**Background**

A plant-hire firm needs a battery-electric, remotely driven tracked load carrier for contractors and rescue teams on steep, muddy sites. Hirers are untrained, hit things and return machines dirty. Two fitters prepare each unit for its next hire.

**Goals**

- Carry 300 kg on an open bed with a floor at least 1,200 x 550 mm, no higher than 550 mm.
- Fully loaded: reach 8 km/h on the flat, climb 10 degrees continuously and 25 degrees briefly, hold there without power, and turn on the spot on firm ground.
- Run 2 hours at a 2 kW average from 48 V.
- Mean ground pressure up to 40 kPa; ground clearance at least 200 mm.
- Give the driver a forward view by day and night from at least 1 m up.
- Let a person behind or beside it stop it by hand. It must also stop if the radio link fails.
- Roll freely when towed with a flat battery. Either front tow point takes 12 kN.
- Open at both ends for loading; when shut, hold an unlashed full load on the steepest slope. Provide four lashing points for 750 N each.

**Constraints**

- Fit a trailer space of 1,900 x 1,300 x 1,800 mm; empty mass up to 360 kg.
- IP54, outdoor use. The battery stays fixed in a 3 g knock.
- Carry the firm's satellite terminal, 323 x 323 x 33 mm, 1.4 kg, 24 V, facing open sky.
- Battery, track and drives are changed with hand tools, at most 25 kg per person.
- 300 units a year; factory cost aim €28,000.
- The maker is a sheet-metal fabricator with a small machine shop. It has no stamping presses, and its tumbling drum takes pieces up to 300 mm.

**Design reasoning**

## What the slope and the hirer ask

**1. Size for 620 kg.** The mass budget is 280 kg empty, but my piece-by-piece estimate is nearer 320 kg. With the load that makes 6.08 kN. I take rolling resistance as 0.1 of the weight.

- 25 degrees: 6.08 x (0.423 + 0.091) = 3.12 kN, or 164 Nm per sprocket at 105 mm pitch radius.
- 10 degrees: 87 Nm per sprocket.
- A log under one roller station of each track: 3.04 kN per station, 1.52 kN per wheel.

## A low floor between wide tracks

**2. Put the hull between the tracks and flare the bed over them.** A bed wholly above the tracks would lift the load. Here the floor is at 458 mm, below the 485 mm track top. Upright walls would keep the bed at its floor width of 640 mm; a 39 degree flare opens it to about 940 mm at the rim.

**3. Use 180 mm belts with a short flat run.** Four low stations at 188 mm pitch give 564 mm of contact: 6,080 / (2 x 564 x 180) = 30 kPa. The next stations stand 23 mm higher in front and 20 mm behind, which shortens the scrubbing length. At a friction of 0.7, turning needs 0.7 x 6,080 x 0.564 / 4 = 600 Nm, or 64 Nm per sprocket across the 980 mm gauge. With rolling it is 96 Nm. The price is that a loaded machine can rock back on a steep climb.

**4. Weld the axles into the side frames.** Sprung rockers would ride better, but they add pivots that wear and cost money. Each frame is a box of two 3 mm S355 plates, 48 mm wide overall, joined by webs and ties. The log case bends the 26 mm axle at the plate by 1,520 x 36 = 55 Nm, which is 32 MPa. Skidding sideways on the log adds 0.7 x 1,520 x 60 = 64 Nm. The 20 mm bearing seat, 16 mm from the wheel's middle, then sees 89 Nm, or 113 MPa.

**5. Mould the roller wheels.** There are 34 per vehicle, 10,200 a year, which pays for a tool and serves the cost aim better than machining each wheel. Glass-filled nylon is moulded round a steel sleeve for two sealed 6004 bearings, and a rubber tyre is cured on.

## Torque without motors in the mud

**6. Keep the drives inside the rear of the hull.** A motor in the track would have to fit the 42 mm gap between the frame plates. A standard 6 Nm, 5,000 rpm motor and a 20:1 reducer give 6 x 20 x 0.95 = 114 Nm continuously. At 250 rpm and 0.66 m per turn, that is 9.9 km/h. The controllers cap the torque at 200 Nm, and at 190 Nm above 15 degrees nose up. The reducer is rated for 260 Nm. Its four M8 screws on a 100 mm circle each take 1.0 kN, in a 5 mm wall.

**7. Join drive and sprocket with a loose splined shaft.** A rigid shaft would need hull and bolted-on frame in exact line. The 18 mm shaft in 42CrMo4 sees 175 MPa at 200 Nm. With the hub's plug out, an M8 screw draws the shaft for towing. The rubber boot round it still joins hub and reducer, so one of its clips must be cut too. The sprocket hub runs in two sealed 6006 bearings.

**8. Brake on the motor's tail.** A 10 Nm spring-applied brake gives 200 Nm at the sprocket. Both hold 3.8 kN; 25 degrees needs 2.6 kN.

**9. Tension with a gas spring, then lock a screw.** A screw alone would leave the tension to the fitter's feel. The 700 N spring sets the belt. The slide has 12 mm forward for wear and 38 mm back for changing the track. Reversing at full torque loads the idler with about 4.1 kN.

## A floor that is also the lid

**10. Let two deck covers carry the load.** A separate bed floor would add height and mass. The covers are 3 mm aluminium with 40 x 20 x 2 mm tubes bonded beneath. A 100 kg drum on one tube, between screw lines 606 mm apart, bends it by 981 x 606 / 4 = 149 Nm, 103 MPa. In aluminium it sags by up to 4.6 mm at rest, and the battery lies 6 mm below, so a jolt of 1.3 g would close that gap. The four tubes over the battery are therefore steel of the same size: they sag by 4.6 / 3 = 1.5 mm, and it would take 3.9 g, for 0.63 kg more each. They yield sooner, at 355 / 103 = 3.4 g. The cover yields first: the tubes end 23 mm short of the screws, so it alone takes 490 x 23 = 11 Nm, 65 MPa over one 115 mm screw pitch, and 160 / 65 = 2.5 g is the limit. The glue that holds up the tubes' ends has still to be worked out in peel. Foam seals the edges, and spacer heads on the nuts stop its squeeze at 2 mm.

**11. Run two 50 x 50 x 2.5 mm tubes through the hull to the side frames.** A quarter of the weight, 115 mm outside the hull, gives 175 Nm and 24 MPa. Skidding in a turn pulls sideways at the ground, 287 mm lower, and adds 0.7 x 1,520 x 0.287 = 305 Nm: 67 MPa together. Ten M10 screws hold each frame, so it can be replaced whole.

**12. Fix the mast.** The antenna tip is at 1,592 mm, so folding joints would buy nothing. An aluminium arch carries a day and a thermal camera at 1,215 mm, with the terminal on its left shoulder.

**13. Power.** A 48 V, 100 Ah battery feeds a 200 A fuse, isolator, contactor and two controllers. A 15 A branch ahead of the contactor keeps video alive after a stop. Control looms run through grommets along the hull walls, the battery's cables through one in the middle of a bulkhead. The mast harnesses climb inside the arch posts, with a plug at each end and a branch to the post's stop button. Two fans move 45 l/s, which carries off 800 W at a 15 K rise.

## Making

- Hull, frames, brackets: laser-cut steel, bent where needed, welded, powder coated. No press tools.
- Bed, gates, arch: sawn aluminium tube, welded. One gate design serves both ends.
- Hubs, axles, sleeves: turned; bearing seats kept free of coating.
- Small outside plates, such as gussets and fork plates, are tumbled. Lattice plates, drive walls, bed panels, gate sheets and fairings exceed the drum and get 0.3 mm chamfers.
- Camera housing: sawn from an extruded profile. Terminal tray: injection moulded.
- Bought: tracks, motors, reducers, brakes, battery, controllers, cameras, latches, shackles.

## Assembly and service

1. Weld and coat hull and frames.
2. Fit sockets, switches, tow brackets and fans; build each drive on the bench and fit it from inside.
3. Fit sprockets, idlers and rollers to the frames; bolt the frames on; slide in the splined shafts.
4. Draw the idlers back, lever the tracks on, tension and lock.
5. Fit electronics and battery; close the covers.
6. Fit bed walls with their stop buttons, gates, arch, terminal and camera head.

For service, the front cover's 26 screws open the battery bay. The battery weighs 42 kg and has two handles; a drive weighs about 16 kg, a track 15.7 kg.

## Check against the brief

- Payload 300 kg: floor tubes and axles sized for it, the glue under the floor not yet; loaded drive to be tested.
- Bed: met, 1,382 x 640 mm at 458 mm, with a gate at each end.
- Speed: met by calculation, 9.9 km/h.
- Slopes: met by calculation with the load over the middle of the ground run, 87 of 114 Nm and 164 of 190 Nm; holding 3.8 against 2.6 kN.
- Turning: 96 of 114 Nm on firm ground; to be tested. The longer ground run adds to this: with just the next station at each end lowered, it is 922 mm long and takes 32 + 64 x 922 / 564 = 137 Nm, which the motors give only briefly.
- Running time: met when new, 4.8 kWh / 2 kW = 2.4 h. The battery must be changed once it has lost a sixth of its capacity; cold is to be tested.
- Ground pressure: met, 30 kPa. Clearance: met, 237 mm under the hanging shackles.
- View: met, 1,215 mm, forward only, while the load stays below the cameras.
- Stops: one on the tail, one on the back of the camera head, and one in its own box on the outside of each arch post. From the left, the one on the head is a 630 mm reach past the terminal, and nobody should lean that far over a moving track. Those on the posts are 133 mm in from the track's edge and 760 mm up. From behind, the one on the tail is only 345 mm up, where ISO 13850 asks for at least 600, and the one on the head is 594 mm in over the bed: a higher button must be added at the tail. What stops the drives on loss of link isn't in the model yet; it has to be worked out and tested.
- Towing: the tracks come free once the shafts are drawn and a clip on each boot is cut; nothing brakes the machine then, so it must be chocked first; reaching that clip, behind the side frame, is to be tested. At 12 kN straight ahead each ear sees 32 MPa and each M10 screw 52 MPa; slanting pulls and the nose welds are to be tested.
- Load against a gate: 1.25 kN spread along the low rail gives 33 MPa, but at its middle 67 MPa, and the weld there leaves 6063-T6 only about 65. The rail needs a thicker wall; latches to be tested. The balance is missed: a load that has slid to the downhill gate may tip the machine over, backwards on the steepest climb or forwards on the way down. The ground run must reach further both ways, on lower end rollers; how far has to be worked out with the load against either gate, and it costs turning torque.
- Lashing loops: the rod holds by calculation, its seat isn't shown. A pull straight up bends each leg by 375 x 35 = 13 Nm. In 8 mm rod that would be 261 MPa, past the yield of S235, so the loops are 10 mm rod: 261 x 0.8³ = 134 MPa. A pull straight outward gives 104 MPa. The upward pull also turns each eye by 375 x 50 = 19 Nm on the 2 mm hull sheet, which has to be worked out and, if it yields, backed.
- Trailer: met, 1,706 x 1,160 x 1,592 mm with the shackles swung forward.
- Mass: about 320 kg estimated; to be weighed.
- IP54: to be tested.
- Battery at 3 g: met by calculation upward, 113 of 355 MPa at the strap's feet, and lengthwise, 62 of 235 MPa in the angle at its end. Sideways only the straps hold it; to be tested.
- Terminal: fits; the whip antenna crosses its sky, so the link is to be tested.
- Service lifts: met, 21 kg each for the battery. Reaching a drive's flange screws, behind the side frame, is to be tested.
- Cost: not costed; parts and hours must be added up against the €28,000 before release. Fixed axles, moulded wheels, standard drives, shared gates and laser-cut plate serve it.

Weak spots: the load belongs over the middle of the ground run, 112 mm ahead of the bed's middle, and should be lashed there on steep slopes. The machine rocks back on steep climbs, has no springs, reverses blind, and reaching the battery means 26 screws. Reversing blind can run someone over, so a rear camera with a lamp must be added to the tail; from the camera head, a load would hide the ground behind. The camera's place between the tail's guards and the way in for its lead have to be worked out.

The model that follows still lacks the longer ground run, the rear camera, the higher tail button, the stop on loss of link and the thicker gate rail. It can't be released until all are in.

design.py (build123d, millimetres) builds the pieces and their assembly, and ends with product, the parts list, where each made piece names the folder of its shop programs. Its other words: bodies: what moves as one, the first standing still; joins: how the copies of a body hold; joints: a tree, each at 0 in the pose drawn; stops: copies that meet at the end of a range; couples: gears, screws, belts and cables; rolls: how it runs on the floor; cables: drawn only; order: each copy with the way it comes from, and how far; show: about six seconds of the product at work; along: threaded on before the wire is fixed; slings: cloth or cord fast to two bodies; carries: the load of its use; yearly: how many are made in a year; spec: the ratings, loads, sizes and flows of such a product; drives: what moves each axis; tools: tool points with their payload. Part 1 of 4:

FILE: design.py
"""Tracked unmanned ground vehicle, 300 kg payload. x runs across (left is +x), y to the rear, z up."""
import math
from collections import defaultdict
from contextlib import contextmanager
from functools import cache

from build123d import *

# ---- Running gear; places on a side are (y, z)
TRACK_X, TRACK_W, TRACK_PITCH, TRACK_LINKS = 490, 180, 60, 56
BAND, LUG_H, HORN_H, HORN_X, CORD, LUG_HOLE_X = 11, 14, 24, (12, 33), 5, 70
ROLLER_D, ROLLER_W, ROLLER_IN, RIM_D, ROLLER_RIBS = 120, 48, 36, 104, 8
ROLLER_PITCH, ROLLER_Z = 188, 85
ROLLER_WEB, WEB_ROOT, RIB_ROOT = 3, 1.5, 0.8  # a wheel's web, and the radii at the roots of web and ribs
RIM_BORE, RIM_ROOT = 96.8, 96  # the bore of a wheel's rim at its edges and at its web
STATIONS = [(-565, 211), (-454, 108), *[((k - 1.5) * ROLLER_PITCH, ROLLER_Z) for k in range(4)], (468, 105), (591, 205)]
RETURN_AT = (40, 400)
IDLER_AT, IDLER_R = (-593, 348), 105  # set where a new belt of whole links is taut: the path of its cords is 3360 long
SPROCKET_AT, SPROCKET_R, SPROCKET_TEETH, TOOTH_H = (658, 342), 100, 11, 10
DISC_T, HUB_D, HUB_PCD, HUB_SCREWS = 15, 56, 78, 6  # a disc comes off its hub over the bearing
BEARING_Z, ROLLER_PLAY, SEAT_HALF, HUB_PLAY = (8, 29), 0.2, 18, 0.4  # a roller's bearings from its inner face, half the way between a hub's, and their float each way
SPLINE_MODULE, SPLINE_TEETH, SPLINE_ANGLE, SPLINE_SHIFT, SPLINE_PLAY = 1, 20, 20, 0.8, 0.4  # JIS D 2001 22 x 20 x 1; the play comes off the quill's teeth and lets it tilt
SPLINE_OUT, SPLINE_IN, SPLINE_L, SPLINE_PILOT, SPLINE_RELIEF = (19.1, 21.8), (20, 22.3), 25, 19.8, 22.5  # diameters on the shaft and in the hub
RETURN_TUBE, RETURN_WALL, RETURN_T, RETURN_RING = 57, 3, 5, (76, 10)
RETURN_SCREWS = [(y, z) for y in (-38, 38) for z in (-53, 34)]

# ---- Side frame
FRAME_W, FRAME_T, WEB_T, HUB_PLATE_T = 48, 3, 2, 6
FRAME_GAP = FRAME_W - 2 * FRAME_T
CHEEK_Z, GUIDE_Y = 311, (-420, -185)
FRAME_TOP = [(-138, 300), (-59, 300), (-41, 318), (126, 318), (243, 355), (520, 355)]
FRAME_OUTLINE = [(-617, CHEEK_Z), (GUIDE_Y[0], CHEEK_Z), (GUIDE_Y[0], 377), (-259, 377), (-180, 395), (-154, 395), (-154, 327), *FRAME_TOP,
                 (604, 366), (610, 305), (638, 284), (618, 196), (604, 181), (484, 83), (450, 80), (420, 92), (340, 92), (304, 62), (260, 62),
                 (240, 120), (165, 120), (116, 62), (72, 62), (45, 85), (-45, 85), (-72, 62), (-116, 62), (-122, 124), (-217, 124), (-260, 62),
                 (-304, 62), (-322, 100), (-420, 100), (-440, 83), (-470, 86), (-585, 193), (-607, 229)]
SLOT_TOP, SLOT_LOW, SLOT_LEAN = 299, 197, 72
SLOT_WINDOWS = [[(a, SLOT_TOP), (b, SLOT_TOP), (b - SLOT_LEAN, SLOT_LOW), (a - SLOT_LEAN, SLOT_LOW)] for a, b in ((-409, -364), (-344, -290), (-266, -196))]
NOSE_WINDOW = [(-562, 274), (-499, 274), (-486, 248), (-575, 248)]
HEX_WINDOW = [(-151, 269), (-85, 269), (-62, 234), (-133, 161), (-176, 161), (-205, 198)]
PIVOT_WINDOW = [(-32, 222), (38, 198), (-6, 170), (-8, 140), (-84, 156)]
SMALL_WINDOW = [(123, 269), (201, 242), (77, 219)]
KITE_WINDOW = [(173, 290), (246, 319), (270, 272), (246, 251), (173, 275)]
LOW_WINDOW = [(72, 195), (125, 205), (184, 186), (140, 151), (150, 136), (112, 129), (38, 154)]
LONG_WINDOW = [(346, 313), (422, 313), (449, 266), (296, 196), (271, 217)]
CORNER_WINDOW = [(466, 239), (512, 163), (316, 163)]
REAR_WINDOW = [(449, 313), (510, 313), (551, 222), (523, 188)]
WINDOW_R = 4
EDGE_BREAK = 0.3  # the chamfer on the cut edges of plates and panels that are too large to tumble; it isn't drawn
TIES = [(-337, 175, 0), (-150, 145, 0), (252, 140, 0), (363, 209, 25)]  # y, z, slope
TIE_TAB, GUIDE_TAB, GUIDE_TABS = 60, 74, (-345, -228)
FRAME_BOLTS = [(12, 163), (118, 288), (251, 230), (196, 160)]
LATTICE_PLUGS, EAR = [(6, 224), (221, 188)], [(409, 355), (409, 383), (535, 383), (535, 357)]
STAYS = [((151, 320), (196, 184)), ((-4, 255), (118, 122))]
HUB_STUDS = [(541, 336), (588, 347), (548, 302), (594, 309), (570, 274), (618, 276)]
HUB_PLATE = [(516, 351), (668, 398), (708, 384), (726, 345), (714, 308), (686, 287), (676, 255), (556, 240), (524, 305)]
HUB_PLUG, FORK_PLUG = (630, 376), (-546, 350)

# ---- Tensioner
SLIDE, SLIDE_Y, SLIDE_PLAY, FORK_T = 40, (-466, -250), 0.6, 5
SLIDE_RANGE, STOP_D, STOP_L = (-12, 38), 10, 70
HEAD_T, FORK_BOLTS, SHOE_SCREWS = 20, [(-476, 372), (-476, 324)], [(-536, 322), (-504, 322)]
FORK_PLATE = [(-643, 330), (-643, 368), (-613, 399), (-568, 401), (-491, 391), (-461, 374), (-461, 313), (-555, 313), (-578, 297), (-615, 297)]
FORK_KEEPER = [(-556, 307), (-493, 307), (-493, 333), (-543, 333)]
BLOCK_Y, BLOCK_T, BLOCK_SCREWS, STOP_Y = -170, 20, (332, 364, 384), -385
STRUT_Z, STRUT_D, STRUT_L, STRUT_ROD = 384, 18, 150, 8

# ---- Hull
HULL_X, HULL_Z, DECK_Z, NOSE_Y, MID_Y = 375, 255, 453, -640, 112
PAN_T, PAN_R, SIDE_T, DECK_T = 2, 8, 3, 3
SEAM_Y, DRIVE_WALL = 420, 5  # behind this seam the side is thicker and carries the drive
NOSE_Z, BROW_Y, LIP_Y = 405, -607, -578
INNER_X, FLOOR_Z = HULL_X - SIDE_T, HULL_Z + PAN_T
CROSS, CROSS_WALL, CROSS_Y, CROSS_Z, FLANGE_T = 50, 2.5, (-289, 385), 287, 10
FLANGE_HOLES = [[(-41, -7), (41, -7), (-5, -72), (-87, -72)], [(-41, -7), (41, -7), (65, -87), (-87, -72), (46, 83), (135, 84)]]
FRONT_FLANGE = [(-52, 34), (56, 34), (56, -16), (11, -88), (-105, -88), (-105, -60)]
REAR_FLANGE = [(-52, 34), (10, 34), (26, 96), (150, 96), (150, 73), (122, 70), (60, 10), (60, -40), (81, -75), (81, -103), (-105, -88), (-105, -60)]
FLANGE_WINDOWS = [[(-48, -36), (12, -36), (-22, -70), (-66, -70)], [(-48, -36), (38, -36), (46, -80), (-66, -72)]]
HATCH_X, HATCHES = 285, [(-536, -315), (-262, 354), (416, 760)]
COVER_X, COVER_T, COVERS, COVER_EDGE, COVER_PITCH = 317, 3, [(-568, 383), (387, 792)], 14, 120
BEARER, BEARER_X, BEARERS = (40, 20), 280, [(-426, -175, -65, 45, 155, 275), (520, 655)]  # under the covers
FOAM_T, FOAM_SET, SPACER_D, GASKET_T, GASKET_SET = 3, 2, 13, 2, 1.7  # the covers' seals and what stops them; the camera head's seals
HULL_RIBS, DRAINS, DRAIN_D = (-120, 105), [(-320, y) for y in (-350, 20, 790)], 22
VENT_AT, NOSE_SCREWS = (-185, 409), (-110, 0, 110)
WAY_X, WAY_Z, WAY_D = 310, 390, 50  # cable ways in the bulkheads
TOW_X, TOW_Z, TOW_REACH, TOW_T, EAR_T, TOW_HOLES = 245, 347, 40, 6, 8, [(x, z) for x in (-33, 33) for z in (-26, 26)]

# ---- Bed; v runs up the flared side and n out of it
BED_X, BED_Z, FLARE, PANEL_T = 368, 460, 39, 2
RIB, RAIL, BED_WALL, TUBE_WALL, TUBE_R = 30, 40, 2, 3, 3
RIM_V, CAP_T, GATE_Y, GATE_Z = 177, 8, -611, (462, 647)
RIM_SCREWS = [(MID_Y + 220 * k, 198) for k in range(-3, 4)]  # y, v
SIDE_Y = (-576, 2 * MID_Y + 576)
RIBS = [SIDE_Y[0] + RIB / 2, -245, MID_Y, 400, SIDE_Y[1] - RIB / 2]
PANEL_SCREWS, SILL_X, SILL_W, SILL_T = (45, 135), 345, 50, 8
SILL_Z = DECK_Z + SILL_T
SILL_SCREWS = (-515, -415, -315, -170, 250, 350, 480, 610, 740)
HATCH_COVER = (256, 62, 252, 76)  # y, v, length, height
HINGE_X, STRAP_T, STRAP_W, KNUCKLE_R, EYE_D, EYE_FLAT, EYE_L = 265, 3, 28, 4.2, 18, 8, 25
STRAP_SCREWS, LOOP_REACH, LOOP_D, LOOP_DROOP = (482, 512, 524, 538), 44, 10, 5
GATE_OPEN, ROPE_D, ROPE_EYE, ROPE_BEND, ROPE_Y, ROPE_AT = 90, 4, 5, 20, -520, (174, -44)  # the ropes that carry an open gate; v and n on the gate
BUFFER, BUFFER_T, BUFFER_AT = 16, 6, (152, -12)  # v and n
KEEPER_SCREWS, LATCH_Y, LATCH_SCREWS, LATCH_PIVOT, LATCH_OPEN = (137, 167, 197), -545, (30, 70), 130, 60

# ---- Arch, camera head and terminal
ARCH_X, ARCH_Y, ARCH_W, ARCH_D = 345, 194, 40, 60
SPLIT_Z, KNEE_Z, BAR_Z, SHOULDER, BRACE_LEAN, BRACE_Z = 882, 1023, 1123, 37, 30, 908
GUSSET_T = 3
GUSSET = [(160, 967), (229, 967), (229, 846), (94, 846)]
POST_SCREWS, LEG_SCREWS = [(177, 858), (211, 858)], [(y, z) for y in (177, 211) for z in (906, 954)]
BRACE_SCREWS = [(152, 924), (136, 892), (124, 858)]
CAP_Z, CAP_SCREWS = 36, [(x, y) for x in (-9, 9) for y in (-6, 6)]
SADDLE_SCREWS, SADDLE_Z, BAR_PLUGS, LEAD_X, LEAD_D = (-70, 0, 70), 1120, (-95, 62, 95), -185, 22
SOCKET_Y, SOCKET_D, POST_LEAD, HARNESS_D, PLUG_L = 285, 28, 535, 8, 32  # a harness plugs into the deck behind each post and climbs inside it
HEAD_Y, HEAD_Z, HEAD_WALL = (64, 290), (1167, 1262), 3
HEAD_SECTION = [(-68, HEAD_Z[0]), (68, HEAD_Z[0]), (108, 1182), (115, HEAD_Z[1]), (-115, HEAD_Z[1]), (-108, 1182)]
RISER, HOOD_T, LENS_Z, DAY_X, HEAT_X = (104, 12, 25), 2, 1215, -42, 60
FACE_SCREWS, BEZEL_SCREWS = [(x, z) for x in (-97, 97) for z in (1193, 1243)], [(14, 1193), (14, 1243)]
FOOT_X, FOOT_Y, FOOT_H, MOUNT_T = 48, (135, 242), 20, 4
RISER_Y, HOOD_X, WHIP_Y, WHIP_TIP = (94, 270), 36, 222, 1592
TRAY_AT, TRAY, TRAY_Z, TRAY_H, TRAY_WALL, TRAY_CORNER, TRAY_DRAFT = (295, 210), 330, 1246, 36, 3, 10, 1
PYLON_X, PYLON, PYLON_Z, NECK_Z = 272, 60, 1120, {-1: 1194, 1: 1170}
TRAY_PLAY, TRAY_ROOT, SHOULDER_LEAD = 0.6, 1.5, 104  # room round the terminal; the tray's inside corners; where the leads leave the shoulder
SHOULDER_PLATE = [(183, 1106), (183, 1146), (203, 1186), (300, 1186), (314, 1140), (316, 1115), (305, 1082), (279, 1052), (208, 1104)]
BAR_SCREWS, SHOULDER_SCREWS = [(193, 1134), (193, 1114)], [(222, 1126), (246, 1108), (267, 1090), (254, 1082), (286, 1072)]
TAB_SCREWS, PYLON_SCREWS, ANGLE_Z, ANGLE_SCREWS = [(252, 1152), (292, 1152)], [(292, 1128)], 1220, (-14, 14)
WEB_SCREWS, WEB_EDGE = (-120, 0, 120), 14

# ---- Inside the hull
RATIO, REDUCER_L, MOTOR_L, BRAKE_L, ENCODER_L = 20, 135, 145, 40, 25
MOTOR_TAIL, BRAKE_HUB, BRAKE_PLAY = 15, (-16, -1), 0.04  # the shaft under the brake's hub, the hub's ends, and its play on shaft and key
KEY, KEY_L, KEY_SUNK, KEYWAY_H = 5, 14, 3, 2.3  # parallel key DIN 6885 A 5 x 5 x 14, and its depths in shaft and hub
REDUCER_PCD, MOTOR_PCD, BRAKE_PCD, ENCODER_PCD, DRIVE_FLANGE_T = 100, 145, 90, 46, 14
NOSE_D, OUTPUT_L, BOOT_X, BOOT_GRIP, QUILL_X, QUILL_D = 29.8, 32, (392, 428), 12, (INNER_X, 513), 18
BATTERY, BATTERY_Y, PAD_T, PAD_SET, STRAP_X, STRAP_B, CHOCK, CHOCK_T = (490, 480, 165), -5, 6, 4, 266, 30, 40, 3
CHOCK_Y, STRAP_IN, GRIP_X = BATTERY[1] / 2 + 2 + CHOCK_T, 22, 185
STRAP_Y = [BATTERY_Y + k * (CHOCK_Y - STRAP_IN) for k in (-1, 1)]
ESC_AT, ESC_HOLES = (170, 500), [(x, y) for x in (-82, 82) for y in (-50, 50)]
POST_AT, CONTACTOR_AT, FUSE_AT, AUX_AT, SMALL_HOLES = (0, 445), (0, 505), (0, 565), (0, 608), [(-40, 0), (40, 0)]
SHELF_Y, SHELF_Z, SHELF_HOLES = -430, 278, [(x, y) for x in (-262, 262) for y in (-70, 70)]
BOARD, BOARD_CORNER, BOARD_HOLES, BOARD_LIFT = (130, 90), 3, [(x, y) for x in (-60, 0, 60) for y in (-40, 40)], 8
BOARD_PLUGS = {"supply": (47, 35), "stop": (32, 35), "mast stop": (24, 24), "post stop": (30, -20), "contactor": (14, 35), "left brake": (-14, 35), "right brake": (-29, 35),
               "drives": (-45, 35), "radio": (-58, 20)}
UNIT_X, UNIT_HOLES = 160, [(x, y) for x in (-40, 40) for y in (-72, 72)]
PANEL_Z, PANEL_PARTS = 345, {"Stop button": (0, 22), "Isolator": (-130, 30), "Charge socket": (130, 30)}  # x, thread
PEG_D, PEG_R = 4, 24  # keeps the isolator from turning in its hole
FAN_X, FAN_Z, FAN, FAN_L, FAN_BORE, FAN_HOLES = 262, 332, 92, 38, 88, [(x, y) for x in (-41.25, 41.25) for y in (-41.25, 41.25)]
GUARD_X, GUARD_Z, GUARD_REACH, GUARD_D, GUARD_BEND = (-196, -65, 65, 196), (275, 389), 52, 10, 20
HEAD_STOP = (-50, 1215)  # the second stop button, in the back of the camera head
SIDE_STOP_Z, SIDE_STOP_H, GLAND_D = 760, 50, 12  # the stop buttons on the arch posts, each in its own box

# ---- Sizes that follow from those above
SIN, COS, TAN = (f(math.radians(FLARE)) for f in (math.sin, math.cos, math.tan))
TAIL_Y = 2 * MID_Y - NOSE_Y
HULL_PROFILE = [(LIP_Y, DECK_Z), (BROW_Y, DECK_Z), (NOSE_Y, NOSE_Z), (NOSE_Y, HULL_Z)]
HULL_PROFILE += [(2 * MID_Y - y, z) for y, z in reversed(HULL_PROFILE)]
BROW_OUT = Vector(0, NOSE_Z - DECK_Z, BROW_Y - NOSE_Y).normalized()
BROW_MID = Vector(0, NOSE_Y, NOSE_Z) * 0.3 + Vector(0, BROW_Y, DECK_Z) * 0.7
PIN_Y = GATE_Y - STRAP_T - KNUCKLE_R
PIN_Z = NOSE_Z + (EYE_FLAT - (PIN_Y - NOSE_Y) * BROW_OUT.Y) / BROW_OUT.Z
RIM_TOP, RIB_N = RIM_V + RIB + CAP_T, -PANEL_T - RIB / 2
BAR_X = ARCH_X - (BAR_Z - KNEE_Z) / math.tan(math.radians(SHOULDER))
BAR_TOP, ARCH_FRONT, ARCH_BACK = BAR_Z + ARCH_W / 2, ARCH_Y - ARCH_D / 2, ARCH_Y + ARCH_D / 2
BRACE_L = (BRACE_Z - SILL_Z) / math.cos(math.radians(BRACE_LEAN))
BRACE_FOOT = ARCH_FRONT - BRACE_L * math.sin(math.radians(BRACE_LEAN))
SLIDE_Z = IDLER_AT[1]
GUIDE_Z = [SLIDE_Z + k * (SLIDE / 2 + SLIDE_PLAY + FRAME_T / 2) for k in (-1, 1)]
FACE_Y, FACE_T, HOOD_Z = HEAD_Y[0] + 4, 4 + PANEL_T, HEAD_Z[1] + RISER[2]
HOOD_SCREWS, SHELL_Y = [(s * HOOD_X, y) for s in (-1, 1) for y in RISER_Y], (FACE_Y + PANEL_T + GASKET_SET, HEAD_Y[1] - PANEL_T - GASKET_SET)
FRAME_MOUNTS = [(y + a, CROSS_Z + b) for y, holes in zip(CROSS_Y, FLANGE_HOLES) for a, b in holes]
COVER_Z, CHOCK_Z = DECK_Z + FOAM_SET, FLOOR_Z + CHOCK_T
FLOOR_STUDS = ([(s * ESC_AT[0] + x, ESC_AT[1] + y) for s in (-1, 1) for x, y in ESC_HOLES]
               + [(a + x, b + y) for a, b in (CONTACTOR_AT, FUSE_AT, AUX_AT, POST_AT) for x, y in SMALL_HOLES] + [(x, SHELF_Y + y) for x, y in SHELF_HOLES])

# ---- Standard parts: head diameter or width across flats, and height. All screws go in with thread lock, which also seals their threads.
CLEAR = {3: 3.4, 4: 4.5, 5: 5.5, 6: 6.6, 8: 9, 10: 11}
CAP_HEAD = {3: (5.5, 3), 4: (7, 4), 5: (8.5, 5), 6: (10, 6), 8: (13, 8), 10: (16, 10)}
BUTTON_HEAD = {3: (5.7, 1.65), 4: (7.6, 2.2), 5: (9.5, 2.75), 6: (10.5, 3.3), 8: (14, 4.4), 10: (17.5, 5.5)}
RIVET_NUT = {4: (6, 9.5), 5: (7, 12), 6: (9, 14)}  # hole and length; they take the screws in sheet and tube
NUT_SLEEVE, BLIND_MORE = 4.5, 3  # the plain sleeve ahead of a rivet nut's thread, and what the thread of a closed-end one is longer
NUT_R = {size: hole / 2 for size, (hole, _) in RIVET_NUT.items()}
LOCK_NUT = {4: (7, 3.2, 5), 6: (10, 5.2, 7), 8: (13, 6.8, 9.2)}
BALL_BEARING = {6004: (20, 27, 42, 12), 6006: (30, 38.2, 55, 13)}
LOW = (Align.CENTER, Align.CENTER, Align.MIN)
HIGH = (Align.CENTER, Align.CENTER, Align.MAX)
X, Y, Z = Vector(1, 0, 0), Vector(0, 1, 0), Vector(0, 0, 1)


# ======== Sketches and patterns that several pieces share
def circle_of(diameter, count, start=0):
    """Points on a pitch circle."""
    return [(diameter / 2 * math.cos(a), diameter / 2 * math.sin(a)) for a in (math.radians(start + 360 * k / count) for k in range(count))]


def oblong(length, width, x=0, y=0):
    """The corners of a rectangle about (x, y)."""
    return [(x + a * length / 2, y + b * width / 2) for a, b in ((-1, -1), (1, -1), (1, 1), (-1, 1))]


def outline(points, radius=0, holes=None, windows=(), window_radius=WINDOW_R):
    """A plate's outline with rounded corners, its windows, and its holes as {diameter: points}."""
    with BuildSketch() as plate:
        Polygon(*points, align=None)
        if radius:
            fillet(plate.vertices(), radius)
        for window in windows:
            with BuildSketch(mode=Mode.SUBTRACT) as cut:
                Polygon(*window, align=None)
                fillet(cut.vertices(), window_radius)
        for diameter, centres in (holes or {}).items():
            with Locations(*centres):
                Circle(diameter / 2, mode=Mode.SUBTRACT)
    return plate.sketch


def inset(points, distance):
    """A line of points moved to its left."""
    ways = [(Vector(b) - Vector(a)).normalized() for a, b in zip(points, points[1:])]
    lefts = [Vector(-w.Y, w.X) for w in ways]
    return [Vector(p) + (a + b) * (distance / (1 + a.dot(b))) for p, a, b in zip(points, [lefts[0], *lefts], [*lefts, lefts[-1]])]


def folded(points, thickness, radius):
    """The section of bent sheet: one face runs through the points, and the metal lies to their left."""
    near, far = [Vector(p) for p in points], inset(points, thickness)
    with BuildSketch() as section:
        Polygon(*[(p.X, p.Y) for p in near + far[::-1]], align=None)
        for k in range(1, len(near) - 1):
            to_left = (near[k] - near[k - 1]).cross(near[k + 1] - near[k]).Z > 0
            inner, outer = (far[k], near[k]) if to_left else (near[k], far[k])
            fillet(section.vertices().sort_by_distance(inner)[0], radius)
            fillet(section.vertices().sort_by_distance(outer)[0], radius + thickness)
    return section.sketch


def half_section(points):
    """Half the section of a round piece, from (diameter, z) points."""
    with BuildSketch(Plane.XZ) as section:
        Polygon(*[(d / 2, z) for d, z in points], align=None)
    return section.sketch


def box_tube(width, depth, wall=TUBE_WALL):
    """The section of a rectangular tube."""
    with BuildSketch() as section:
        RectangleRounded(width, depth, TUBE_R)
        add(outline(oblong(width - 2 * wall, depth - 2 * wall), TUBE_R - wall), mode=Mode.SUBTRACT)
    return section.sketch


def mitre(z, angle):
    """A saw cut through the axis at z that rises toward +x by the angle."""
    return Plane((0, 0, z), z_dir=(-math.sin(math.radians(angle)), 0, math.cos(math.radians(angle))))


def mitred_tube(width, depth, length, start=0, end=0, wall=TUBE_WALL):
    """A tube along z from 0 to its length, with mitred ends."""
    with BuildPart() as tube:
        extrude(Plane.XY.offset(-width) * box_tube(width, depth, wall), length + 2 * width)
        split(bisect_by=mitre(0, start), keep=Keep.TOP)
        split(bisect_by=mitre(length, end), keep=Keep.BOTTOM)
    return tube.part


def at(origin, z=Z, x=None):
    """A place whose z axis points along z."""
    return Location(Plane(origin, x_dir=x, z_dir=z))


def within(place, point):
    """A point of the vehicle in the coordinates of a piece at that place."""
    return (place.inverse() * Pos(point)).position


def flared(side, y, v, n=0):
    """A point of the bed's left (1) or right (-1) wall."""
    return Vector(side * (BED_X + v * SIN + n * COS), y, BED_Z + v * COS - n * SIN)


def foot_v(z):
    """Where the middle of a rib or stile meets the height z."""
    return (z - BED_Z + RIB_N * SIN) / COS


def gate_half(z):
    """Half the length of a gate's rail at the height z."""
    return BED_X + (z - BED_Z) * TAN - (PANEL_T + RIB) / COS


def cover_holes(y0, y1):
    """The screws round a deck cover."""
    x, a, b = COVER_X - COVER_EDGE, y0 + COVER_EDGE, y1 - COVER_EDGE
    rows, columns = round((b - a) / COVER_PITCH), round(2 * x / COVER_PITCH)
    return [(s * x, a + (b - a) * k / rows) for s in (-1, 1) for k in range(rows + 1)] + [(x * (2 * k / columns - 1), y) for k in range(1, columns) for y in (a, b)]


def hatch_screws():
    """The screws of the small cover in the left wall, as (y, v)."""
    y, v, length, height = HATCH_COVER
    return [(y + a * (length / 2 - 9), v + b * (height / 2 - 8)) for a in (-1, 0, 1) for b in (-1, 1)]


def cover_screws():
    return [p for cover in COVERS for p in cover_holes(*cover)]


def sill_screws():
    return [(s * SILL_X, y) for s in (-1, 1) for y in SILL_SCREWS]


def return_screws():
    return [(RETURN_AT[0] + y, RETURN_AT[1] + z) for y, z in RETURN_SCREWS]


def drive_screws():
    return [(SPROCKET_AT[0] + y, SPROCKET_AT[1] + z) for y, z in circle_of(REDUCER_PCD, 4, 45)]


def spline(small, large, play=0):
    """The section of the involute spline between two diameters; play comes off each tooth."""
    pitch, angle = SPLINE_MODULE * SPLINE_TEETH, math.radians(SPLINE_ANGLE)
    involute = lambda a: math.tan(a) - a
    half = (SPLINE_MODULE * (math.pi / 2 + 2 * SPLINE_SHIFT * math.tan(angle)) - play) / pitch + involute(angle)
    flank = [(d / 2, half - involute(math.acos(pitch * math.cos(angle) / d))) for d in (small, (small + large) / 2, large)]
    flanks = [[on_wheel(Vector(), r, math.tau * k / SPLINE_TEETH + s * a) for r, a in flank[::-s]] for k in range(SPLINE_TEETH) for s in (-1, 1)]
    with BuildSketch() as section:
        with BuildLine():
            for points, following in zip(flanks, flanks[1:] + flanks[:1]):
                ThreePointArc(*points)
                Line(points[-1], following[0])
        make_face()
    return section.sketch


def wall_axes(side):
    """Up the flared wall, and out of it."""
    return Vector(side * SIN, 0, COS), Vector(side * COS, 0, -SIN)


def rope_seats(side):
    """Where a front gate's rope is screwed to the rim rail and to the gate."""
    return [at(flared(side, ROPE_Y, RIM_V + RIB / 2, -PANEL_T - RIB), -wall_axes(side)[1]), at(flared(side, GATE_Y + RIB + PANEL_T, *ROPE_AT), Y)]


def brace_place(side):
    lean = math.radians(BRACE_LEAN)
    return at((side * ARCH_X, BRACE_FOOT, SILL_Z), (0, math.sin(lean), math.cos(lean)), (0, -math.cos(lean), math.sin(lean)))


def shoulder_place(side):
    rise = math.radians(SHOULDER)
    return at((side * ARCH_X, ARCH_Y, KNEE_Z), (-side * math.cos(rise), 0, math.sin(rise)), (side * math.sin(rise), 0, math.cos(rise)))


def track_path():
    """The wheels that the track wraps: centre, radius, and the angles at which it comes and leaves."""
    wheels = [(IDLER_AT, IDLER_R), *[(p, ROLLER_D / 2) for p in STATIONS[:3] + STATIONS[5:]], (SPROCKET_AT, SPROCKET_R), (RETURN_AT, ROLLER_D / 2)]
    leaves = [math.atan2(b[1] - a[1], b[0] - a[0]) - math.acos((ra - rb) / math.dist(a, b)) for (a, ra), (b, rb) in zip(wheels, wheels[1:] + wheels[:1])]
    return [(Vector(c), r, leaves[k - 1], leaves[k - 1] + (leaves[k] - leaves[k - 1]) % math.tau) for k, (c, r) in enumerate(wheels)]


def on_wheel(centre, radius, angle):
    return centre + Vector(math.cos(angle), math.sin(angle)) * radius


def track_loop(out):
    """The area inside the track, grown by out."""
    path = track_path()
    with BuildSketch() as loop:
        with BuildLine():
            for (c, r, a, b), (c2, r2, _, _) in zip(path, path[1:] + path[:1]):
                ThreePointArc(*[on_wheel(c, r + out, t) for t in (a, (a + b) / 2, b)])
                Line(on_wheel(c, r + out, b), on_wheel(c2, r2 + out, b))
        make_face()
    return loop.sketch


def track_links(phase):
    """A place on the track's inner face at each pitch, y pointing outward; phase 0 lies on the sprocket's first tooth."""
    path, spans, run, first = track_path(), [], 0, 0
    for (c, r, a, b), (c2, r2, _, _) in zip(path, path[1:] + path[:1]):
        arc, start, end = (r + CORD) * (b - a), on_wheel(c, r, b), on_wheel(c2, r2, b)
        if c == Vector(SPROCKET_AT):
            first = run + (r + CORD) * (-a % math.tau)
        spans.append((run, arc, c, r, a, b, start, end))
        run += arc + (end - start).length
    links = []
    for k in range(TRACK_LINKS):
        s = (first + (k + phase) * TRACK_PITCH) % run
        begin, arc, c, r, a, b, start, end = [span for span in spans if span[0] <= s][-1]
        angle = min(a + (s - begin) / (r + CORD), b)
        point = on_wheel(c, r, angle) + (end - start).normalized() * max(s - begin - arc, 0)
        links.append(Location(point, (0, 0, math.degrees(angle) - 90)))
    return links


# ======== Hull
@cache
def make_hull_pan():
    """Floor, nose and tail in one bent sheet."""
    with BuildPart() as pan:
        extrude(Plane.YZ * folded(HULL_PROFILE, PAN_T, PAN_R), INNER_X, both=True)
        with Locations(*[(x, y, FLOOR_Z) for x, y in FLOOR_STUDS]):
            Hole(3, PAN_T)
        with Locations(*[at((s * TOW_X + x, NOSE_Y, TOW_Z + z), -Y) for s in (-1, 1) for x, z in TOW_HOLES]):
            Hole(CLEAR[10] / 2, PAN_T)
        with Locations(*[at(BROW_MID + X * x, BROW_OUT) for x in NOSE_SCREWS]):
            Hole(NUT_R[5], 2 * PAN_T)
        with Locations(at((PANEL_PARTS["Isolator"][0], TAIL_Y, PANEL_Z - PEG_R), Y)):
            Hole(PEG_D / 2 + 0.2, PAN_T)
        for x, thread in PANEL_PARTS.values():
            with Locations(at((x, TAIL_Y, PANEL_Z), Y)):
                Hole(thread / 2 + 0.25, PAN_T)
        for diameter, centres in {FAN_BORE: [(0, 0)], CLEAR[4]: FAN_HOLES}.items():
            with Locations(*[at((s * FAN_X + x, TAIL_Y, FAN_Z + z), Y) for s in (-1, 1) for x, z in centres]):
                Hole(diameter / 2, PAN_T)
        with Locations(*[(x, y, FLOOR_Z) for x, y in DRAINS]):
            Hole(DRAIN_D / 2, PAN_T)
    return pan.part


def hull_flank(thickness, keep):
    """The side of the hull ahead of its seam, or behind it."""
    with BuildPart() as side:
        extrude(outline(HULL_PROFILE[1:-1], PAN_R + PAN_T, {80.4: [SPROCKET_AT], CLEAR[8]: drive_screws() + return_screws(), 16.4: [VENT_AT]},
                        [oblong(CROSS + 0.2, CROSS + 0.2, y, CROSS_Z) for y in CROSS_Y], TUBE_R), thickness / 2, both=True)
        split(bisect_by=Plane.YZ.offset(SEAM_Y), keep=keep)
    return side.part


@cache
def make_hull_side():
    return hull_flank(SIDE_T, Keep.BOTTOM)


@cache
def make_drive_wall():
    return hull_flank(DRIVE_WALL, Keep.TOP)


@cache
def make_hull_rib():
    """Props the deck's edge beside the battery and carries the cables along the wall."""
    top, edge = DECK_Z - DECK_T, WAY_X - WAY_D / 2 - 11
    with BuildPart() as rib:
        extrude(outline([(INNER_X, FLOOR_Z), (INNER_X, top), (HATCH_X, top), (edge, WAY_Z + 25), (edge, WAY_Z - 25), (INNER_X - 30, FLOOR_Z)], 3, {WAY_D + 6: [(WAY_X, WAY_Z)]}), PAN_T / 2, both=True)
    return rib.part


@cache
def make_tail_guard():
    """Meets a wall before the switches, socket and fans on the tail do."""
    low, high, reach = *GUARD_Z, GUARD_REACH - GUARD_D / 2
    with BuildPart() as guard:
        with BuildLine(Plane.YZ) as path:
            FilletPolyline((0, low), (reach, low), (reach, high), (0, high), radius=GUARD_BEND)
        with BuildSketch(Plane((0, 0, low), z_dir=Y)):
            Circle(GUARD_D / 2)
        sweep(path=path.line)
    return guard.part


@cache
def make_deck():
    """The hull's top, open over its three bays."""
    with BuildPart() as deck:
        extrude(outline(oblong(2 * INNER_X, 2 * (MID_Y - LIP_Y), 0, MID_Y), 0, {2 * NUT_R[6]: cover_screws() + sill_screws(), 22.5: [(s * SILL_X, SOCKET_Y) for s in (-1, 1)]},
                        [oblong(2 * HATCH_X, b - a, 0, (a + b) / 2) for a, b in HATCHES], 15), DECK_T)
    return deck.part


@cache
def make_bulkhead():
    """Stands on a cross member and carries the deck."""
    low, high = CROSS_Z + CROSS / 2, DECK_Z - DECK_T
    with BuildPart() as wall:
        extrude(outline(oblong(2 * INNER_X, high - low, 0, (low + high) / 2), 3, {WAY_D + 6: [(x, WAY_Z) for x in (-WAY_X, 0, WAY_X)]}), PAN_T / 2, both=True)
    return wall.part


@cache
def make_cross_member():
    """Runs through the hull from side frame to side frame."""
    with BuildPart() as member:
        extrude(box_tube(CROSS, CROSS, CROSS_WALL), TRACK_X - FRAME_W / 2 - FLANGE_T, both=True)
    return member.part


def cross_flange(points, holes, window):
    with BuildPart() as flange:
        extrude(outline(points, 8, {10: holes, 12: [(0, 0)]}, [window], 6), FLANGE_T / 2, both=True)
    return flange.part


@cache
def make_front_flange():
    """Ends a cross member and takes the side frame's screws."""
    return cross_flange(FRONT_FLANGE, FLANGE_HOLES[0], FLANGE_WINDOWS[0])


@cache
def make_rear_flange():
    return cross_flange(REAR_FLANGE, FLANGE_HOLES[1], FLANGE_WINDOWS[1])


@cache
def make_tow_backing():
    """Bridges the nose from bend to bend behind a tow bracket."""
    with BuildPart() as backing:
        extrude(outline(oblong(110, 136, 0, 333 - TOW_Z), 8, {10: TOW_HOLES}), FLANGE_T)
    return backing.part


@cache
def make_battery_chock():
    """An angle from side to side; one end of the battery stands in it, and its strap pulls on it."""
    with BuildPart() as chock:
        extrude(outline([(0, 0), (CHOCK, 0), (CHOCK, CHOCK_T), (CHOCK_T, CHOCK_T), (CHOCK_T, CHOCK), (0, CHOCK)]), INNER_X, both=True)
        with Locations(*[at((STRAP_IN, CHOCK_T, s * STRAP_X), Y) for s in (-1, 1)]):
            Hole(3, CHOCK_T)
    return chock.part


@cache
def make_tow_plate():
    with BuildPart() as plate:
        extrude(outline(oblong(92, 78), 5, {CLEAR[10]: TOW_HOLES}), TOW_T)
    return plate.part


@cache
def make_tow_ear():
    """Its origin lies on the shackle's bolt."""
    root = TOW_REACH - TOW_T
    with BuildPart() as ear:
        with BuildSketch():
            Polygon((root, 34), (-11.5, 18.7), (-5, -21.4), (root, -30), align=None)
            Circle(22)
            Circle(10.3, mode=Mode.SUBTRACT)
        extrude(amount=EAR_T / 2, both=True)
    return ear.part


def deck_cover(y0, y1):
    with BuildPart() as cover:
        extrude(outline(oblong(2 * COVER_X, y1 - y0, 0, (y0 + y1) / 2), 10, {CLEAR[6]: cover_holes(y0, y1)}), COVER_T)
    return cover.part


def deck_gasket(y0, y1, hatches):
    """A frame of closed-cell EPDM foam; the heads of the cover's nuts stop its squeeze at a third."""
    a, b = hatches[0][0], hatches[-1][1]
    with BuildPart() as gasket:
        extrude(outline(oblong(2 * COVER_X, y1 - y0, 0, (y0 + y1) / 2), 10, {SPACER_D + 1: cover_holes(y0, y1)}, [oblong(2 * HATCH_X, b - a, 0, (a + b) / 2)], 15), FOAM_T)
    return gasket.part


@cache
def make_cover_bearer():
    """Bonded under a cover, across its hatch."""
    with BuildPart() as bearer:
        extrude(box_tube(*BEARER, BED_WALL), BEARER_X, both=True)
    return bearer.part


@cache
def make_steel_bearer():
    """Over the battery, where an aluminium one would sag too far under a jolt."""
    return make_cover_bearer()


@cache
def make_front_cover():
    """The two covers close the hull and are the floor of the bed."""
    return deck_cover(*COVERS[0])


@cache
def make_rear_cover():
    return deck_cover(*COVERS[1])


@cache
def make_front_gasket():
    return deck_gasket(*COVERS[0], HATCHES[:2])


@cache
def make_rear_gasket():
    return deck_gasket(*COVERS[1], HATCHES[2:])


# ======== Side frames: two plates, welded to the axles, ties and webs between them
def frame_plate(edge, windows, holes):
    slots = [*[(y, z, slope, TIE_TAB) for y, z, slope in TIES], *[(y, z, 0, GUIDE_TAB) for y in GUIDE_TABS for z in GUIDE_Z]]
    with BuildPart() as plate:
        extrude(outline(edge, 6, {26.3: STATIONS, 12.3: FRAME_BOLTS, 8: HUB_STUDS, CLEAR[6]: [(BLOCK_Y, z) for z in BLOCK_SCREWS], **holes}, windows), FRAME_T / 2, both=True)
        with BuildSketch():
            for y, z, slope, length in slots:
                with Locations((y, z)):
                    SlotCenterToCenter(length, FRAME_T + 0.3, rotation=slope)
        extrude(amount=FRAME_T, both=True, mode=Mode.SUBTRACT)
    return plate.part


@cache
def make_lattice_plate():
    return frame_plate(FRAME_OUTLINE, [NOSE_WINDOW, *SLOT_WINDOWS, HEX_WINDOW, PIVOT_WINDOW, SMALL_WINDOW, KITE_WINDOW, LOW_WINDOW, LONG_WINDOW, CORNER_WINDOW, REAR_WINDOW],
                       {6: LATTICE_PLUGS})


@cache
def make_inner_plate():
    """The frame's inboard side."""
    k = FRAME_OUTLINE.index(FRAME_TOP[-1])
    return frame_plate(FRAME_OUTLINE[:k] + EAR + FRAME_OUTLINE[k + 1:], [NOSE_WINDOW, SLOT_WINDOWS[0], SMALL_WINDOW, KITE_WINDOW, REAR_WINDOW], {CLEAR[10]: FRAME_MOUNTS, 8.5: [(BLOCK_Y, SLIDE_Z)]})


def frame_web(points):
    """A strip between the plates along an edge; it stops short of the corners at its ends."""
    line = [Vector(p) for p in points]
    first, last = (a + (b - a).normalized() * 8 for a, b in (line[:2], line[:-3:-1]))
    with BuildPart() as web:
        extrude(folded([first, *line[1:-1], last], WEB_T, WINDOW_R), FRAME_GAP / 2, both=True)
    return web.part


@cache
def make_slot_web():
    return frame_web([(0, 0), (-SLOT_LEAN, SLOT_LOW - SLOT_TOP)])


@cache
def make_top_web():
    return frame_web(FRAME_TOP[::-1])


@cache
def make_hex_web():
    return frame_web(HEX_WINDOW[1:5])


@cache
def make_kite_web():
    return frame_web(KITE_WINDOW[1:4])


@cache
def make_low_web():
    return frame_web(LOW_WINDOW[1:4])


@cache
def make_long_web():
    return frame_web(LONG_WINDOW[1:4])


@cache
def make_corner_web():
    return frame_web(CORNER_WINDOW)


@cache
def make_rear_web():
    return frame_web(REAR_WINDOW[1:4])


def tabbed_strip(y0, y1, tabs, length):
    """A strip between the plates; its tabs end flush inboard and stand 2 proud outboard."""
    with BuildSketch() as strip:
        Polygon(*oblong(y1 - y0, FRAME_GAP, (y0 + y1) / 2), align=None)
        with Locations(*[(y, 1) for y in tabs]):
            Rectangle(length, FRAME_W + 2)
    return strip.sketch


@cache
def make_frame_tie():
    with BuildPart() as tie:
        extrude(tabbed_strip(-TIE_TAB / 2 - 5, TIE_TAB / 2 + 5, [0], TIE_TAB), FRAME_T / 2, both=True)
    return tie.part


@cache
def make_guide_strip():
    """Floor and roof of the guide; the slot limits the travel of the slide."""
    with BuildPart() as strip:
        extrude(tabbed_strip(*GUIDE_Y, GUIDE_TABS, GUIDE_TAB), FRAME_T / 2, both=True)
        with BuildSketch():
            with Locations((STOP_Y + sum(SLIDE_RANGE) / 2, 0)):
                RectangleRounded(SLIDE_RANGE[1] - SLIDE_RANGE[0] + STOP_D + 0.2, STOP_D + 4, 4)
        extrude(amount=FRAME_T, both=True, mode=Mode.SUBTRACT)
    return strip.part


AXLE_SHOULDER, AXLE_TIP = ROLLER_IN + BEARING_Z[0] - ROLLER_PLAY, ROLLER_IN + BEARING_Z[1] + BALL_BEARING[6004][3] + ROLLER_PLAY
AXLE_JOURNAL = [(26, AXLE_SHOULDER - 0.5), (25, AXLE_SHOULDER), (19.98, AXLE_SHOULDER), (19.98, AXLE_TIP - 0.6), (18.8, AXLE_TIP)]
AXLE_END, AXLE_THREAD = [(29, FRAME_GAP / 2 - 0.5), (28, FRAME_GAP / 2), (26, FRAME_GAP / 2), *AXLE_JOURNAL], 18
RETURN_BORE, RETURN_SEAT = RETURN_TUBE - 2 * RETURN_WALL, 24
RETURN_PLUG = [(RETURN_BORE - 1.8, RETURN_SEAT - 4), (RETURN_BORE - 0.4, RETURN_SEAT - 3.3), (RETURN_BORE - 0.4, RETURN_SEAT), (RETURN_TUBE, RETURN_SEAT)]
RETURN_END = [(RETURN_TUBE, RETURN_SEAT + 5), (RETURN_TUBE - 2, RETURN_SEAT + 6), (26, RETURN_SEAT + 6), *AXLE_JOURNAL]


def axle(profile, *ends):
    with BuildPart() as bar:
        revolve(half_section([(0, profile[0][1]), *profile, (0, AXLE_TIP)]), Axis.Z)
        with Locations(*[at(Z * s * AXLE_TIP, Z * s) for s in ends]):
            Hole(4, AXLE_THREAD)
            Hole(3.4, AXLE_THREAD + 4)
    return bar.part


@cache
def make_axle():
    """Welded through both plates, with a journal for two 6004 bearings at each end."""
    return axle([*[(d, -z) for d, z in AXLE_END[::-1]], *AXLE_END], -1, 1)


@cache
def make_return_axle():
    """Plugs the end of the return roller's tube."""
    return axle(RETURN_PLUG + RETURN_END, 1)


@cache
def make_return_tube():
    with BuildPart() as tube:
        Cylinder(RETURN_TUBE / 2, TRACK_X + RETURN_SEAT - HULL_X - RETURN_T, align=LOW)
        Hole(RETURN_BORE / 2)
    return tube.part


@cache
def make_return_flange():
    """Screwed to the hull's side; the middle hole vents the tube."""
    with BuildPart() as flange:
        extrude(outline(oblong(100, 111, 0, -9.5), 8, {CLEAR[6]: RETURN_SCREWS, 30: [(0, 0)]}), RETURN_T / 2, both=True)
    return flange.part


@cache
def make_return_collar():
    return make_ring(RETURN_TUBE + 0.4, *RETURN_RING)


@cache
def make_return_rib():
    """Props the tube; x runs out from the flange and y up from the tube's axis."""
    tube, (collar, width) = -RETURN_TUBE / 2, RETURN_RING
    with BuildPart() as rib:
        extrude(outline([(0, -62), (12, -62), (80, tube - 5), (80, tube), (width + 5, tube), (width + 5, -collar / 2 - 4), (0, -collar / 2 - 4)]), FRAME_T / 2, both=True)
    return rib.part


SPACER_END = [(16, FRAME_GAP / 2), (12, FRAME_GAP / 2), (12, FRAME_W / 2 - 0.7), (11.2, FRAME_W / 2 - 0.3)]


@cache
def make_frame_spacer():
    """Keeps a bolt from drawing the plates together."""
    with BuildPart() as spacer:
        revolve(half_section([(8.5, -SPACER_END[-1][1]), *[(d, -z) for d, z in SPACER_END[::-1]], *SPACER_END, (8.5, SPACER_END[-1][1])]), Axis.Z)
    return spacer.part


STAY_D = 5


def frame_stay(ends):
    with BuildPart() as stay:
        Cylinder(STAY_D / 2, round(math.dist(*ends)), align=LOW)
    return stay.part


@cache
def make_upright_stay():
    return frame_stay(STAYS[0])


@cache
def make_cross_stay():
    return frame_stay(STAYS[1])


@cache
def make_stay_plate():
    with BuildPart() as plate:
        extrude(outline(oblong(32, 42), 5, {CLEAR[8]: [(0, 0)]}), FRAME_T / 2, both=True)
    return plate.part


# ======== Tensioner
@cache
def make_slide_bar():
    with BuildPart() as bar:
        extrude(box_tube(SLIDE, SLIDE), SLIDE_Y[1] - SLIDE_Y[0])
        with Locations(at((0, 0, STOP_Y - SLIDE_Y[0]), X)):
            Hole(STOP_D / 2)
    return bar.part


@cache
def make_slide_head():
    """Carries the fork plates on its edges; the middle hole vents the bar."""
    with BuildPart() as head:
        extrude(outline(oblong(2 * (PLATE_OUT - FORK_T), 68), 0, {20: [(0, 0)]}), HEAD_T / 2, both=True)
        with Locations(*[at((s * (PLATE_OUT - FORK_T), z - SLIDE_Z, 0), X * s) for s in (-1, 1) for _, z in FORK_BOLTS]):
            Hole(4, 17)
            Hole(3.4, 21)
    return head.part


@cache
def make_slide_nut():
    """Plugs the end of the bar."""
    with BuildPart() as nut:
        extrude(outline(oblong(SLIDE - 2 * TUBE_WALL - 0.3, SLIDE - 2 * TUBE_WALL - 0.3), 2, {16: [(0, 0)]}), HEAD_T)
    return nut.part


@cache
def make_guide_block():
    """Takes the thrust of the tension screw."""
    with BuildPart() as block:
        extrude(outline(oblong(FRAME_GAP - 0.4, 72, 0, 10), 0, {16.3: [(0, 0)], 8: [(0, STRUT_Z - SLIDE_Z)]}), BLOCK_T / 2, both=True)
        with Locations(*[at((s * (FRAME_GAP - 0.4) / 2, z - SLIDE_Z, 0), X * s) for s in (-1, 1) for z in BLOCK_SCREWS]):
            Hole(3, 11)
            Hole(2.5, 14)
        with Locations(at((0, 0, 0), X)):  # for the screw that locks the setting
            Hole(3)
    return block.part


@cache
def make_fork_plate():
    with BuildPart() as plate:
        extrude(outline(FORK_PLATE, 14, {64.3: [IDLER_AT], CLEAR[8]: FORK_BOLTS, CLEAR[6]: SHOE_SCREWS, 6: [FORK_PLUG]}), FORK_T / 2, both=True)
    return plate.part


@cache
def make_fork_keeper():
    with BuildPart() as keeper:
        extrude(outline(FORK_KEEPER, 4, {CLEAR[6]: SHOE_SCREWS}), FRAME_T / 2, both=True)
    return keeper.part


@cache
def make_slide_shoe():
    """Rides on the top edge of the frame's cheek."""
    low = CHEEK_Z + SLIDE_PLAY
    with BuildPart() as shoe:
        extrude(outline(oblong(54, 22, sum(y for y, _ in SHOE_SCREWS) / 2, low + 11), 3, {6: SHOE_SCREWS}), HUB_PLATE_T / 2, both=True)
    return shoe.part


# ======== Idler, sprocket and their bearings; z points outboard from the track's middle
@cache
def make_hub_plate():
    with BuildPart() as plate:
        extrude(outline(HUB_PLATE, 14, {64.3: [SPROCKET_AT], CLEAR[8]: HUB_STUDS, 6: [HUB_PLUG]}), HUB_PLATE_T / 2, both=True)
    return plate.part


PLATE_OUT = FRAME_W / 2 + HUB_PLATE_T
HOUSING_OUT = [(63, SEAT_HALF), (64, SEAT_HALF + 0.5), (64, PLATE_OUT), (72, PLATE_OUT), (72, 37), (70, 38), (56, 38), (56, 42), (54, 43)]
HUB_BEARING = SEAT_HALF + BALL_BEARING[6006][3]
HOUSING_IN = [(56.4, SEAT_HALF), (55.02, SEAT_HALF + 0.7), (55.02, HUB_BEARING + HUB_PLAY), (49, HUB_BEARING + HUB_PLAY), (49, HUB_BEARING + 2), (31, HUB_BEARING + 2), (31, 43)]


@cache
def make_hub_housing():
    """G7 seat in which the outer ring of a sealed 6006 bearing slides; the mouth closes on the hub to a labyrinth gap."""
    with BuildPart() as housing:
        revolve(half_section(HOUSING_OUT + HOUSING_IN[::-1]), Axis.Z)
    return housing.part

JOURNAL, HUB_TIP, HUB_NOSE, HUB_FLANGE, PLUG_THREAD, HUB_PLUG_L = 30.01, 44, TRACK_X - BOOT_X[1] + BOOT_GRIP, 94, 17, 14  # the journals are ground to k5
HUB_SPLINE = (QUILL_X[1] - TRACK_X - SPLINE_L, QUILL_X[1] - TRACK_X - 3)


def hub_end(tip):
    """From a bearing's shoulder to the end of a hub."""
    return [(36, SEAT_HALF), (JOURNAL, SEAT_HALF), (JOURNAL, HUB_BEARING), (NOSE_D, HUB_BEARING + 1), (NOSE_D, tip - 0.6), (NOSE_D - 1.2, tip)]


def hub_inboard(tip):
    """From the inboard end to the flange."""
    return [*[(d, -z) for d, z in hub_end(tip)[::-1]], (36, -DISC_T / 2), (HUB_D - 1.6, -DISC_T / 2), (HUB_D - 0.04, 0.8 - DISC_T / 2), (HUB_D - 0.04, DISC_T / 2),
            (HUB_FLANGE - 1, DISC_T / 2), (HUB_FLANGE, DISC_T / 2 + 0.5)]


HUB_OUTBOARD = [(HUB_FLANGE, SEAT_HALF - 2.5), (HUB_FLANGE - 1, SEAT_HALF - 2), (36, SEAT_HALF - 2), *hub_end(HUB_TIP)]
PLUG_SEAT = [(24, HUB_TIP), (24, HUB_TIP - PLUG_THREAD), (SPLINE_RELIEF, HUB_TIP - PLUG_THREAD)]  # M24 x 1.5


def hub(tip, bore):
    """Flange and both journals in one piece."""
    with BuildPart() as body:
        revolve(half_section(hub_inboard(tip) + HUB_OUTBOARD + PLUG_SEAT + bore), Axis.Z)
        with Locations(*circle_of(HUB_PCD, HUB_SCREWS, 30)):
            Hole(4)
    return body.part


@cache
def make_idler_hub():
    return hub(HUB_TIP, [(d, -z) for d, z in PLUG_SEAT[::-1]])


@cache
def make_sprocket_hub():
    """The quill shaft ends inside it and drives it by a JIS D 2001 22 x 20 x 1 spline."""
    near, far = HUB_SPLINE
    with BuildPart() as body:
        add(hub(HUB_NOSE, [(SPLINE_RELIEF, far), (SPLINE_PILOT, far - 0.5), (SPLINE_PILOT, near + 0.5), (SPLINE_RELIEF, near), (SPLINE_RELIEF, -HUB_NOSE)]))
        extrude(spline(*SPLINE_IN), HUB_TIP, both=True, mode=Mode.SUBTRACT)
    return body.part


def spoked(count, inner, outer):
    """Windows between the spokes of a disc."""
    return [[(r * math.cos(a), r * math.sin(a)) for r, a in ((inner, t - 0.3), (outer - 5, t - 0.38), (outer, t), (outer - 5, t + 0.38), (inner, t + 0.3))]
            for t in (math.tau * k / count for k in range(count))]


@cache
def make_sprocket():
    """Its teeth, for the 60 mm pitch of the track."""
    with BuildPart() as sprocket:
        with BuildSketch() as face:
            Circle(SPROCKET_R)
            with PolarLocations(SPROCKET_R, SPROCKET_TEETH):
                Polygon((-3, -14), (TOOTH_H, -7), (TOOTH_H, 7), (-3, 14), align=None)
            fillet(face.vertices(), 3)
            for window in spoked(HUB_SCREWS, 50, 84):
                add(outline(window, 8), mode=Mode.SUBTRACT)
        extrude(amount=DISC_T / 2, both=True)
        Hole(HUB_D / 2)
        with Locations(*circle_of(HUB_PCD, HUB_SCREWS, 30)):
            Hole(CLEAR[8] / 2)
    return sprocket.part


@cache
def make_idler():
    with BuildPart() as idler:
        with BuildSketch():
            Circle(IDLER_R)
            for window in spoked(HUB_SCREWS, 50, 92):
                add(outline(window, 12), mode=Mode.SUBTRACT)
        extrude(amount=DISC_T / 2, both=True)
        Hole(HUB_D / 2)
        with Locations(*circle_of(HUB_PCD, HUB_SCREWS, 30)):
            Hole(CLEAR[8] / 2)
    return idler.part


QUILL_HALF, QUILL_THREAD = (QUILL_X[1] - QUILL_X[0]) / 2, 12
QUILL_END = [(QUILL_D, QUILL_HALF - SPLINE_L - 8), (SPLINE_OUT[1], QUILL_HALF - SPLINE_L), (SPLINE_OUT[1], QUILL_HALF - 1.5), (SPLINE_OUT[0] - 0.4, QUILL_HALF)]


@cache
def make_quill_shaft():
    """Takes up 1.5 mm of offset, 0.5 degrees and 2 mm each way of length between hull and side frame; a wave spring under the hub's plug keeps it in the reducer's socket.
    For towing, the hub's plug comes out and an M8 screw draws the shaft."""
    with BuildPart() as shaft:
        revolve(half_section([(0, -QUILL_HALF), *[(d, -z) for d, z in QUILL_END[::-1]], *QUILL_END, (0, QUILL_HALF)]), Axis.Z)
        # The flanks are crowned by 0.1; they are drawn straight
        extrude(spline(SPLINE_OUT[0], SPLINE_IN[1], SPLINE_PLAY), QUILL_HALF, both=True, mode=Mode.INTERSECT)
        with Locations((0, 0, QUILL_HALF)):
            Hole(4, QUILL_THREAD)
            Hole(3.4, QUILL_THREAD + 4)
    return shaft.part


FLANGE_OUT = [(123, 0), (124, 0.5), (124, DRIVE_FLANGE_T - 1), (122, DRIVE_FLANGE_T)]
FLANGE_IN = [(85.4, 0), (85.4, 1.5), (80.1, 1.5), (80.1, 5), (62, 5), (62, DRIVE_FLANGE_T - 0.5), (63, DRIVE_FLANGE_T)]
FACE_GROOVE = (112, 118.6, 1.9)  # for a 112 x 2.5 O-ring: diameters and depth


@cache
def make_drive_flange():
    """Sits on the reducer's pilot outside the hull, with an O-ring inside its screws, one outside them, and the 42 x 62 x 8 shaft seal."""
    with BuildPart() as flange:
        revolve(half_section(FLANGE_OUT + FLANGE_IN[::-1]), Axis.Z)
        inside, outside, depth = FACE_GROOVE
        revolve(half_section([(inside, 0), (outside, 0), (outside, depth), (inside, depth)]), Axis.Z, mode=Mode.SUBTRACT)
        with Locations(*circle_of(REDUCER_PCD, 4, 45)):
            Hole(CLEAR[8] / 2)
    return flange.part


# ======== Rollers; z runs from the inner face outward
ROLLER_MID, SLEEVE_D, SLEEVE_Z, WHEEL_SEAT, WHEEL_LIP = ROLLER_W / 2, 46, (4, 44), 41.98, 44
RIM_OUT = [(RIM_D - 0.8, 1), (RIM_D, ROLLER_MID), (RIM_D - 0.8, ROLLER_W - 1)]
SLEEVE_STEP = (BEARING_Z[0] + BALL_BEARING[6004][3], BEARING_Z[1])
SLEEVE_IN = [(42.8, SLEEVE_Z[0]), (WHEEL_SEAT, SLEEVE_Z[0] + 0.7), (WHEEL_SEAT, SLEEVE_STEP[0]), (38, SLEEVE_STEP[0]),
             (38, SLEEVE_STEP[1]), (WHEEL_SEAT, SLEEVE_STEP[1]), (WHEEL_SEAT, SLEEVE_Z[1] - 0.7), (42.8, SLEEVE_Z[1])]
AXLE_CAP_T = 3
AXLE_CAP = [(25, 0), (25, 0.8), (41, 0.8), (41, 4), (40, 4.5), (36, 4.5), (30, AXLE_CAP_T)]


@cache
def make_roller_sleeve():
    """Knurled and moulded into the wheel; N7 seats for two sealed 6004 bearings."""
    with BuildPart() as sleeve:
        revolve(half_section([*[(SLEEVE_D, z) for z in SLEEVE_Z], *SLEEVE_IN[::-1]]), Axis.Z)
    return sleeve.part


@cache
def make_roller_wheel():
    """Moulded round its sleeve, with 1 degree of draft from its middle; web and ribs blend into hub and rim, and the ribs prop the rim on both sides."""
    top, (low, high), (under, over) = ROLLER_W - 1, SLEEVE_Z, [ROLLER_MID + k * ROLLER_WEB / 2 for k in (-1, 1)]
    with BuildPart() as wheel:
        revolve(half_section([*RIM_OUT, (RIM_BORE, top), (RIM_ROOT, over), (52.8, over), (52, top), (WHEEL_LIP + 0.2, top), (WHEEL_LIP, high), (SLEEVE_D, high),
                              (SLEEVE_D, low), (52, low), (52.8, under), (RIM_ROOT, under), (RIM_BORE, 1)]), Axis.Z)
        fillet(wheel.edges().filter_by(GeomType.CIRCLE).filter_by_position(Axis.Z, under - 0.1, over + 0.1).filter_by(lambda edge: edge.radius < RIM_D / 2 - 1), WEB_ROOT)
        with BuildSketch(*[Plane.YZ.rotated((0, 0, 360 * (k + 0.5) / ROLLER_RIBS)).offset(25) for k in range(ROLLER_RIBS)]):
            Polygon((1, low + 1), (1.3, ROLLER_MID), (1, top - 2), (-1, top - 2), (-1.3, ROLLER_MID), (-1, low + 1), align=None)
        extrude(amount=25)
        fillet(wheel.edges(Select.NEW), RIB_ROOT)
    return wheel.part


@cache
def make_axle_cap():
    """Seats on the axle's end, keeps the wheel on, and shields its bearing behind a labyrinth gap."""
    with BuildPart() as cap:
        revolve(half_section([(CLEAR[8], 0), *AXLE_CAP, (CLEAR[8], AXLE_CAP_T)]), Axis.Z)
    return cap.part
